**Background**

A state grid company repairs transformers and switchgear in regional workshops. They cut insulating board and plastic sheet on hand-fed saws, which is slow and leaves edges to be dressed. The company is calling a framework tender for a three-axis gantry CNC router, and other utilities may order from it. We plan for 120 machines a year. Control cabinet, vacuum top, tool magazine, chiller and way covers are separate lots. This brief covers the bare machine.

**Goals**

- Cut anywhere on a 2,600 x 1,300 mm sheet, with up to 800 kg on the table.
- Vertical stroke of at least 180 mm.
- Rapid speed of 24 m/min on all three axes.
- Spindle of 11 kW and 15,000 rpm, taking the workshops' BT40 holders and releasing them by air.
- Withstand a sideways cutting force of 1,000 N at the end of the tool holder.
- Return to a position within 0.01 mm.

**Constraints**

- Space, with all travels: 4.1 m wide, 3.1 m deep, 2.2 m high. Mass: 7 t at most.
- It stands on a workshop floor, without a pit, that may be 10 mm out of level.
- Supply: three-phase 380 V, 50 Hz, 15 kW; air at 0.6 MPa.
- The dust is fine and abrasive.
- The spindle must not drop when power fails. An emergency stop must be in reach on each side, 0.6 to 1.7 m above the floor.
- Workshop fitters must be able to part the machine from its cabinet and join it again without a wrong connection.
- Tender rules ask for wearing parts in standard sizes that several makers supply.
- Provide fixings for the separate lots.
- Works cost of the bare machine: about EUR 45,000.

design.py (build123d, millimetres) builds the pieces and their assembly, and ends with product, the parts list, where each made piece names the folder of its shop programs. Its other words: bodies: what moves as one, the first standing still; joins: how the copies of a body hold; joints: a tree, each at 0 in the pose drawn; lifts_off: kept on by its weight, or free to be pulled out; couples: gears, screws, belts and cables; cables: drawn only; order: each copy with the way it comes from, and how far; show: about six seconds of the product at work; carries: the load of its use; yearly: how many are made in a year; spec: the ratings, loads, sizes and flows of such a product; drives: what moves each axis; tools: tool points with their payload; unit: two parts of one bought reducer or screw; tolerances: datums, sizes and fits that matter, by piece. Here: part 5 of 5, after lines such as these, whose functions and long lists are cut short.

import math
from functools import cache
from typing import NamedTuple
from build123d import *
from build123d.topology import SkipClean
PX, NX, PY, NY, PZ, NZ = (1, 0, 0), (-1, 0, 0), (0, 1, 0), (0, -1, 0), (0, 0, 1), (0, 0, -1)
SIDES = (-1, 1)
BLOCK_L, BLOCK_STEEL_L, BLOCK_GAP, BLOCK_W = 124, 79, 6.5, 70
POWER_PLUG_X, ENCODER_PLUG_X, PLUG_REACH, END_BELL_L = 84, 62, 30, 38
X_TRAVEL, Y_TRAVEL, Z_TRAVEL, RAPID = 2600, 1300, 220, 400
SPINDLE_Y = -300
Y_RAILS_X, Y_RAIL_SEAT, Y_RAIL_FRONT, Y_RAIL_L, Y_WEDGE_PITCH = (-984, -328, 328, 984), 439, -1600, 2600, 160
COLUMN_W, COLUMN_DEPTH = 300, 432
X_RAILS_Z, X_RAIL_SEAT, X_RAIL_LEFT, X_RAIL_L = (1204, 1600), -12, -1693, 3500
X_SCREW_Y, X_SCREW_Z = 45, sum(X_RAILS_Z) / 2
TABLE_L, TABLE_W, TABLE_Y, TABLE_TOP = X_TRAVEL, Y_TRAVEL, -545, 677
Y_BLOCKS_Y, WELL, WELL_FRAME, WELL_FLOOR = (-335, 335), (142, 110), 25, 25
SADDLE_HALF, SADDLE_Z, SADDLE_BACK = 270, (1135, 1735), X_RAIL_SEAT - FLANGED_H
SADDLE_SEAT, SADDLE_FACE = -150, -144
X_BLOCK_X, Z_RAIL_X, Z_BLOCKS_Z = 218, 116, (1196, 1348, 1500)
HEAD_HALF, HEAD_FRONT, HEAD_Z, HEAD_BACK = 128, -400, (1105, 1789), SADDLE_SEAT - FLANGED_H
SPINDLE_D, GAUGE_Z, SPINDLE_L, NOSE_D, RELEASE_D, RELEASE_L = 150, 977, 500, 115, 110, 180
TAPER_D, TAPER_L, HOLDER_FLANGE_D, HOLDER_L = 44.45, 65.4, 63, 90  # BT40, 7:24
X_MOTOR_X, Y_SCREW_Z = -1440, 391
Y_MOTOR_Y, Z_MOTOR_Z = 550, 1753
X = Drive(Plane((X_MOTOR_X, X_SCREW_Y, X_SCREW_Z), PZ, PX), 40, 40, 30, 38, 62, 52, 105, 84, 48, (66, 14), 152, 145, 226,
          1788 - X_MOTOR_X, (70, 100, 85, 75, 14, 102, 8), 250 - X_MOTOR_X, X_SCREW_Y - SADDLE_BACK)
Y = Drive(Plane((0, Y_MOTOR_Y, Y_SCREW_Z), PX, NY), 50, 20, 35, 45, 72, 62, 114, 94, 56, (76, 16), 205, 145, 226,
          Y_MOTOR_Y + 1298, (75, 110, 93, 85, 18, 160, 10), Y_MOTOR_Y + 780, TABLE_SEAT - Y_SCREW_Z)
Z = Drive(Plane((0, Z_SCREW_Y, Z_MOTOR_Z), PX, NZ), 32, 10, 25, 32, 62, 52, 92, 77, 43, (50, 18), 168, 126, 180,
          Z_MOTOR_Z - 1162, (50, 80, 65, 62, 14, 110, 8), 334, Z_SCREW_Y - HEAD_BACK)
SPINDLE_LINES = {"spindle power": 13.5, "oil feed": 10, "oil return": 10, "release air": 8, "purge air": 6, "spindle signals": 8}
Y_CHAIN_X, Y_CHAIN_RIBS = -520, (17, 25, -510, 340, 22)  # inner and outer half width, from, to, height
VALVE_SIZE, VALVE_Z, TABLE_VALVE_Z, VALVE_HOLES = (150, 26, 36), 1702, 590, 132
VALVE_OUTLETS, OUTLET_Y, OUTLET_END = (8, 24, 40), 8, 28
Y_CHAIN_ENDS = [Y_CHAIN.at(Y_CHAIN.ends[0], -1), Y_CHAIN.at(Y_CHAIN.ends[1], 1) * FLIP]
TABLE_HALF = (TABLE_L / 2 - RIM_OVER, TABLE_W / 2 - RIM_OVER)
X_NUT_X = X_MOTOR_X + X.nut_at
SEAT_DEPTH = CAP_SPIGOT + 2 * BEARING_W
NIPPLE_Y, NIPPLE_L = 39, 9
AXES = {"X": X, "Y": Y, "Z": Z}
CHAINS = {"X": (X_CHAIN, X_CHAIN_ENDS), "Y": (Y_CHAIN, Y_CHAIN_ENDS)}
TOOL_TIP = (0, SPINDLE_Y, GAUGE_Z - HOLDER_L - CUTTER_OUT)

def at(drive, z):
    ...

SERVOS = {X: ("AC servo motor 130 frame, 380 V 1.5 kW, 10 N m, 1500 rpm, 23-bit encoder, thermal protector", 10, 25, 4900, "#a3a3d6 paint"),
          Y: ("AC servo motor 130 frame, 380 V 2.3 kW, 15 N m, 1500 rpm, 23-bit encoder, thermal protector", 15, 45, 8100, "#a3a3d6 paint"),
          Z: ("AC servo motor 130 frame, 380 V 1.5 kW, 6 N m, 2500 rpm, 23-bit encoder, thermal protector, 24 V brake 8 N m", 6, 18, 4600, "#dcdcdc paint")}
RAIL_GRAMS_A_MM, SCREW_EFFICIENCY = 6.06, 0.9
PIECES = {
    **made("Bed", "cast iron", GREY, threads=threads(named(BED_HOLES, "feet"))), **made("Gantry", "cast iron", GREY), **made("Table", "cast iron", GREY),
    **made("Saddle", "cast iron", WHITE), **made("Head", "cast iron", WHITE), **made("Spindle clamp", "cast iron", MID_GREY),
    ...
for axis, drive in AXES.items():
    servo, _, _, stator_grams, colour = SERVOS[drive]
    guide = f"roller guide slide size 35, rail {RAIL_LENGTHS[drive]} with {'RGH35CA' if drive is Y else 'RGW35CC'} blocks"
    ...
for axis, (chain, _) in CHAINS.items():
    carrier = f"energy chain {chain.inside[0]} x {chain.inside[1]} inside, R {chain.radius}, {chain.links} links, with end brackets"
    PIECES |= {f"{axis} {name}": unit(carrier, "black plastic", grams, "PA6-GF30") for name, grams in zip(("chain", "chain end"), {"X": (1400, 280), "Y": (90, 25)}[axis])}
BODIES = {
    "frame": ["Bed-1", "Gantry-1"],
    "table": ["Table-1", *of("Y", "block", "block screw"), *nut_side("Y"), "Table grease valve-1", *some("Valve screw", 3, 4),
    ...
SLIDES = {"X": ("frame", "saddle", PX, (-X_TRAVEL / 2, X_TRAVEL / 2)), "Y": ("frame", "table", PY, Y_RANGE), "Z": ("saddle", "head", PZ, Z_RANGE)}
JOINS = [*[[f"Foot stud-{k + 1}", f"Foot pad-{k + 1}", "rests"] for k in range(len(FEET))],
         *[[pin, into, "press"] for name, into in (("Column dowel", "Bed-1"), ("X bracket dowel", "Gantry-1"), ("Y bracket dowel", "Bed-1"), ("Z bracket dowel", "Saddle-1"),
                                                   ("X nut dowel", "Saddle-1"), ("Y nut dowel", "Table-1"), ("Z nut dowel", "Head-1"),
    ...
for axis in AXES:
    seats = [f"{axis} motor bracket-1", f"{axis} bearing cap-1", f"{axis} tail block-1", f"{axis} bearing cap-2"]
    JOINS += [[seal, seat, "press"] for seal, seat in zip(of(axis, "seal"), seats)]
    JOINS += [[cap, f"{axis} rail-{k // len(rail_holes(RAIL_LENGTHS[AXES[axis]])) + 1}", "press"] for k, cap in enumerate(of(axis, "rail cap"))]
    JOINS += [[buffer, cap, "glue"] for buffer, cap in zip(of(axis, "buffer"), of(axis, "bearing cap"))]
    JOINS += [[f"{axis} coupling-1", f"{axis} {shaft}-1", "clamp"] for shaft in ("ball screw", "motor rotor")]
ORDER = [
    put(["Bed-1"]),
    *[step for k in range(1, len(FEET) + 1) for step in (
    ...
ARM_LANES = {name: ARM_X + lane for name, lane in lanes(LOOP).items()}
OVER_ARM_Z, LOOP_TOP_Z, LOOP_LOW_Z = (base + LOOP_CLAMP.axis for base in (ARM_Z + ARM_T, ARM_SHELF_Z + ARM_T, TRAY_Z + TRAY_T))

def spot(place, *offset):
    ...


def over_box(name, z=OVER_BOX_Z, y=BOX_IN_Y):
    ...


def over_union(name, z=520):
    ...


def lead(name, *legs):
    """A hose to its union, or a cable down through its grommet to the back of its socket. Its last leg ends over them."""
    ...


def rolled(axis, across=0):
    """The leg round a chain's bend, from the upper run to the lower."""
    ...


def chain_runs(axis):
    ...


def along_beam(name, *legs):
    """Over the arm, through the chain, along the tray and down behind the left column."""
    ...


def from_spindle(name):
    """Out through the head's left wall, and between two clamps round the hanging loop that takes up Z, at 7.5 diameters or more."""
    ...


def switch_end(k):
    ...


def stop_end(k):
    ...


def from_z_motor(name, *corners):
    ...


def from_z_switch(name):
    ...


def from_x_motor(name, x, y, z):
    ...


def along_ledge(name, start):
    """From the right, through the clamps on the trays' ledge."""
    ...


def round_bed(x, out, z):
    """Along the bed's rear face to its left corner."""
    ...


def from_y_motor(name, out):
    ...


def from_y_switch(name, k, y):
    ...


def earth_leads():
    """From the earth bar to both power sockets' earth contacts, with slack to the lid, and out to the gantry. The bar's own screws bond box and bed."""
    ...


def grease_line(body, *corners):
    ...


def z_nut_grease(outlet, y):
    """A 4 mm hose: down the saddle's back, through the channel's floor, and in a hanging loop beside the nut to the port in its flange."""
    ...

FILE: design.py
def saddle_grease():
    lines, y = [], SADDLE_BACK + OUTLET_Y
    nipple_y, block_y, end = HEAD_BACK + NIPPLE_Y, X_RAIL_SEAT - NIPPLE_Y, X_BLOCK_X + BLOCK_L / 2 + NIPPLE_L
    for s in SIDES:
        for k, (outlet, block) in enumerate(zip(VALVE_OUTLETS[::-1], Z_BLOCKS_Z[::-1])):
            top, z, side = SADDLE_Z[1] + 13 + 7 * k, block + BLOCK_L / 2 + NIPPLE_L / 2, (148, 175, 182)[k]
            if s > 0:
                down = [(side, y, top), (side, nipple_y, top), (side, nipple_y, z)]
            else:
                lane = SADDLE_SEAT - 4 - 6 * k
                down = [(-141, y, top), (-141, lane, top), *([(-141, lane, 1640), (-170, lane, 1590)] if k else []), (-170 if k else -141, lane, z)]
            lines.append(grease_line("saddle", (s * outlet, y, VALVE_Z + OUTLET_END), (s * outlet, y, top), *down, (s * (Z_RAIL_X + 4), nipple_y, z)))
        for outlet, rail, z in ((VALVE_OUTLETS[2], X_RAILS_Z[1], 1540), (VALVE_OUTLETS[0], X_RAILS_Z[0], 1275)):
            lines.append(grease_line("saddle", (s * outlet, y, VALVE_Z - OUTLET_END), (s * outlet, y, z), (s * (end - 4), block_y, z), (s * (end - 4), block_y, rail + math.copysign(4, z - rail))))
    x, low = X_NUT_X + X.nut[4] / 2, X_SCREW_Z - X.nut[1] / 2
    lines.append(z_nut_grease(-VALVE_OUTLETS[1], y))
    return lines + [grease_line("saddle", (VALVE_OUTLETS[1], y, VALVE_Z - OUTLET_END), (VALVE_OUTLETS[1], y, 1512), (x, y, 1512), (x, -18, 1512), (x, -18, low - 22), (x, X_SCREW_Y, low - 22), (x, X_SCREW_Y, low))]


def table_grease():
    lines, y, z = [], TABLE_Y + TABLE_HALF[1] + OUTLET_Y, Y_RAIL_SEAT + NIPPLE_Y
    front, rear = (TABLE_Y + block + BLOCK_L / 2 + NIPPLE_L for block in Y_BLOCKS_Y)
    for s in SIDES:
        for k, rail in enumerate(Y_RAILS_X[2:]):
            under, outlet, past, low, high = s * VALVE_OUTLETS[1 + k], s * VALVE_OUTLETS[2 - k], s * (rail + 95), 536 + 9 * k, 634 + 7 * k
            lines.append(grease_line("table", (under, y, TABLE_VALVE_Z - OUTLET_END), (under, y, low), (s * rail, y, low), (s * rail, y, z), (s * rail, rear, z)))
            lines.append(grease_line("table", (outlet, y, TABLE_VALVE_Z + OUTLET_END), (outlet, y, high), (past, y + 8, high), (past, y + 8, 520), (past, front + 120, 520),
                                     (s * rail, front + 50, z), (s * rail, front, z)))
    x, nut, over_motor, in_bracket = VALVE_OUTLETS[0], Y_MOTOR_Y - Y.nut_at + 120, 470, 452
    return lines + [grease_line("table", (x, y, TABLE_VALVE_Z - OUTLET_END), (x, y, over_motor), (x, nut + 80, over_motor), (x, nut + 40, in_bracket), (x, nut, in_bracket),
                                (x, nut, Y_SCREW_Z + Y.nut[0] / 2))]


TABLE_INLET_Y, HOSE_TOP_Z, HOSE_LOW_Z = TABLE_Y + TABLE_HALF[1] + VALVE_SIZE[1] + 8, *(end.position.Z for end in Y_CHAIN_ENDS[::-1])

# Supply, from the cabinet, which stands apart: three-phase 380 V, 50 Hz, 15 kW; 24 V 5 A logic; 24 V 2 A for the brake alone; air at 0.6 MPa.
# Each drive has its own breaker there, and reads its motor's thermal protector.
#   load                              driver or input                   cable                                socket, contacts used
#   spindle, 380 V 22 A (33 A peak)   inverter with braking resistor    spindle power, 4 x 4 mm2, screened   Socket, 3 of 6 at 35 A
#   X motor, 4 A (10 A peak)          X drive                           X power, 4 x 1.5, screened           Servo socket, 3 of 12 at 40 A
#   Y motor, 6 A (18 A peak)          Y drive                           Y power, 4 x 2.5, screened           Servo socket, 3
#   Z motor, 4 A (12 A peak)          Z drive                           Z power, 4 x 1.5, screened           Servo socket, 3
#   Z brake, 24 V 0.9 A               brake relay of the stop circuit   the 2 x 0.75 pair in Z power         Servo socket, 2
#   three encoders, 5 V 0.15 A each   their drives                      X, Y, Z encoder, 3 x 2 x 0.25        Signal socket, 21 of 42 with the screens
#   the spindle's encoder, thermistor and clamp sensors, 5 and 24 V     spindle signals, 12 x 0.25           Signal socket, 13 with the screen
#   five limit switches, 24 V 10 mA   I/O board inputs 1 to 5           their own leads, 3 x 0.34            Switch socket, 15 of 24
#   two stop buttons, two NC each     safety relay, two channels        left and right stop, 4 x 0.5         Switch socket, 8
#   tool release, 0.6 MPa, at rest    3/2 valve, normally vented        release air, 8 mm hose               Hose union
#   nose purge, 0.15 MPa, always on   fine filter and regulator         purge air, 6 mm hose                 Hose union
# The stop buttons lie in series with the one on the operator's panel at the loading side. A stop is of category 1: the drives brake at peak torque
# (the axes in 0.1 s, the spindle in 2 s), the Z brake drops, and after 3 s the relay takes all torque off. If the supply fails, the drives short X and Y.
# The power cables' earth cores bond saddle and head. Oil, air and grease end at six unions outside the box.
CABLES = [
    *[from_spindle(name) for name in SPINDLE_LINES],
    from_z_motor("Z power", (POWER_PLUG_X, 20, 1810)), from_z_motor("Z encoder", (0, 46, 1880)), from_z_switch("Z limit"),
    along_beam("grease", ("saddle", (0, SADDLE_BACK + VALVE_SIZE[1] + 8, VALVE_Z), (0, 0, VALVE_Z), (-40, 72, VALVE_Z), (-90, 72, OVER_ARM_Z), (ARM_LANES["grease"], 72, OVER_ARM_Z))),
    from_x_motor("X power", -1535, 260, 740), from_x_motor("X encoder", -1555, 200, 715),
    lead("X left limit", ("frame", switch_end(0), (*switch_end(0)[:2], 560), over_box("X left limit", 500, switch_end(0)[1]), over_box("X left limit"))),
    along_ledge("X right limit", switch_end(1)), along_ledge("right stop", stop_end(1)),
    lead("left stop", ("frame", stop_end(0), (*stop_end(0)[:2], 900), (stop_end(0)[0], COLUMN_DEPTH + 50, 680), over_box("left stop", 560, COLUMN_DEPTH + 50), over_box("left stop"))),
    from_y_motor("Y power", 50), from_y_motor("Y encoder", 32), from_y_switch("Y front limit", 2, 680), from_y_switch("Y rear limit", 3, 720),
    lead("table grease", ("table", (0, TABLE_INLET_Y, TABLE_VALVE_Z), (0, TABLE_INLET_Y + 30, TABLE_VALVE_Z), (Y_CHAIN_X, TABLE_INLET_Y + 30, TABLE_VALVE_Z), (Y_CHAIN_X, TABLE_INLET_Y + 30, HOSE_TOP_Z)),
         rolled("Y"), ("frame", *round_bed(Y_CHAIN_X, 70, HOSE_LOW_Z), over_union("table grease", 440)[:1] + (800, 440), over_union("table grease", 440))),
    *earth_leads(), *saddle_grease(), *table_grease(), *chain_runs("X"), *chain_runs("Y")]


def thrust(drive, torque):
    """Newtons at the slide for a motor torque in N m."""
    return round(2000 * math.pi * SCREW_EFFICIENCY * torque / drive.lead, -1)


# Gantry, motor brackets and tails are aligned in the play of their screws; their dowel holes are then reamed through both pieces.
REAMED_TOGETHER = [["Bed", "Gantry"], *[[base, f"{axis} {piece}"] for axis, base, tail in (("X", "Gantry", "tail block"), ("Y", "Bed", "tail block"), ("Z", "Saddle", "tail plate"))
                                        for piece in ("motor bracket", tail)]]

product = {
    "name": "Fixed-gantry CNC router",
    "yearly": 120,
    "pieces": PIECES,
    "bodies": BODIES,
    "joins": JOINS,
    "joints": [
        *[{"name": axis, "type": "slide", "on": base, "moves": body, "at": tuple(at(AXES[axis], AXES[axis].nut_at).position), "axis": way, "range": span}
          for axis, (base, body, way, span) in SLIDES.items()],
        *[{"name": f"{axis} screw", "type": "hinge", "on": SLIDES[axis][0], "moves": f"{axis} screw", "at": tuple(at(drive, drive.bracket - SEAT_DEPTH / 2).position),
           "axis": tuple(drive.frame.z_dir)} for axis, drive in AXES.items()],
        *[{"name": f"{axis} chain", "type": "slide", "on": "frame", "moves": f"{axis} chain", "at": spot(chain.at(chain.bend, -1), 0, 0, 0), "axis": SLIDES[axis][2],
           "range": [end / 2 for end in SLIDES[axis][3]], "lifts_off": True} for axis, (chain, _) in CHAINS.items()],
        {"name": "spindle", "type": "hinge", "on": "head", "moves": "spindle", "at": (0, SPINDLE_Y, GAUGE_Z + 70), "axis": NZ}],
    "couples": [{"follows": f"{axis} screw", "drive": axis, "ratio": -360 / drive.lead * drive.frame.z_dir.dot(Vector(SLIDES[axis][2])),
                 "between": [f"{axis} ball screw-1", f"{axis} ball nut-1"], "unit": True} for axis, drive in AXES.items()]
    + [{"follows": f"{axis} chain", "drive": axis, "ratio": 0.5, "cable": True} for axis in CHAINS],  # its upper run pulls a chain's bend along at half the speed
    "drives": [
        *[{"joint": axis, "by": [f"{axis} motor-1", f"{axis} motor rotor-1"], "rated": thrust(drive, SERVOS[drive][1]), "peak": thrust(drive, SERVOS[drive][2]),
           "speed": RAPID, "brake": drive is Z} for axis, drive in AXES.items()],
        {"joint": "spindle", "by": ["Spindle stator-1", "Spindle rotor-1"], "rated": 7, "peak": 10, "speed": 15000 * 6, "brake": False}],
    "tools": [{"on": "Cutter-1", "at": TOOL_TIP, "payload_kg": 7}, {"on": "Table-1", "at": (0, TABLE_Y, TABLE_TOP), "payload_kg": 800}],
    "carries": [{"on": ["Table-1"], "newtons": 7850}],
    "cables": CABLES,
    "order": ORDER,
    "tolerances": {"together": REAMED_TOGETHER},
    "show": [{"move": {"X": -900, "Y": -150, "spindle": 720}, "seconds": 1.2},
             {"move": {"Z": -100, "spindle": 1440}, "seconds": 0.6},
             {"move": {"X": 900, "spindle": 3600}, "seconds": 1.8, "steady": True},
             {"move": {"Y": 650, "spindle": 5040}, "seconds": 1.2, "steady": True},
             {"move": {"X": 0, "spindle": 6120}, "seconds": 0.9, "steady": True},
             {"move": {"Z": 0, "spindle": 6840}, "seconds": 0.5},
             {"move": {"Y": 0, "spindle": 7200}, "seconds": 0.8}],
    "spec": {"grams": 6100000, "volts": 380, "watts": 15000,
             "loads": [{"on": "Tool holder-1", "newtons": 1000, "way": PX, "at": (0, SPINDLE_Y, GAUGE_Z - HOLDER_L)}]}}
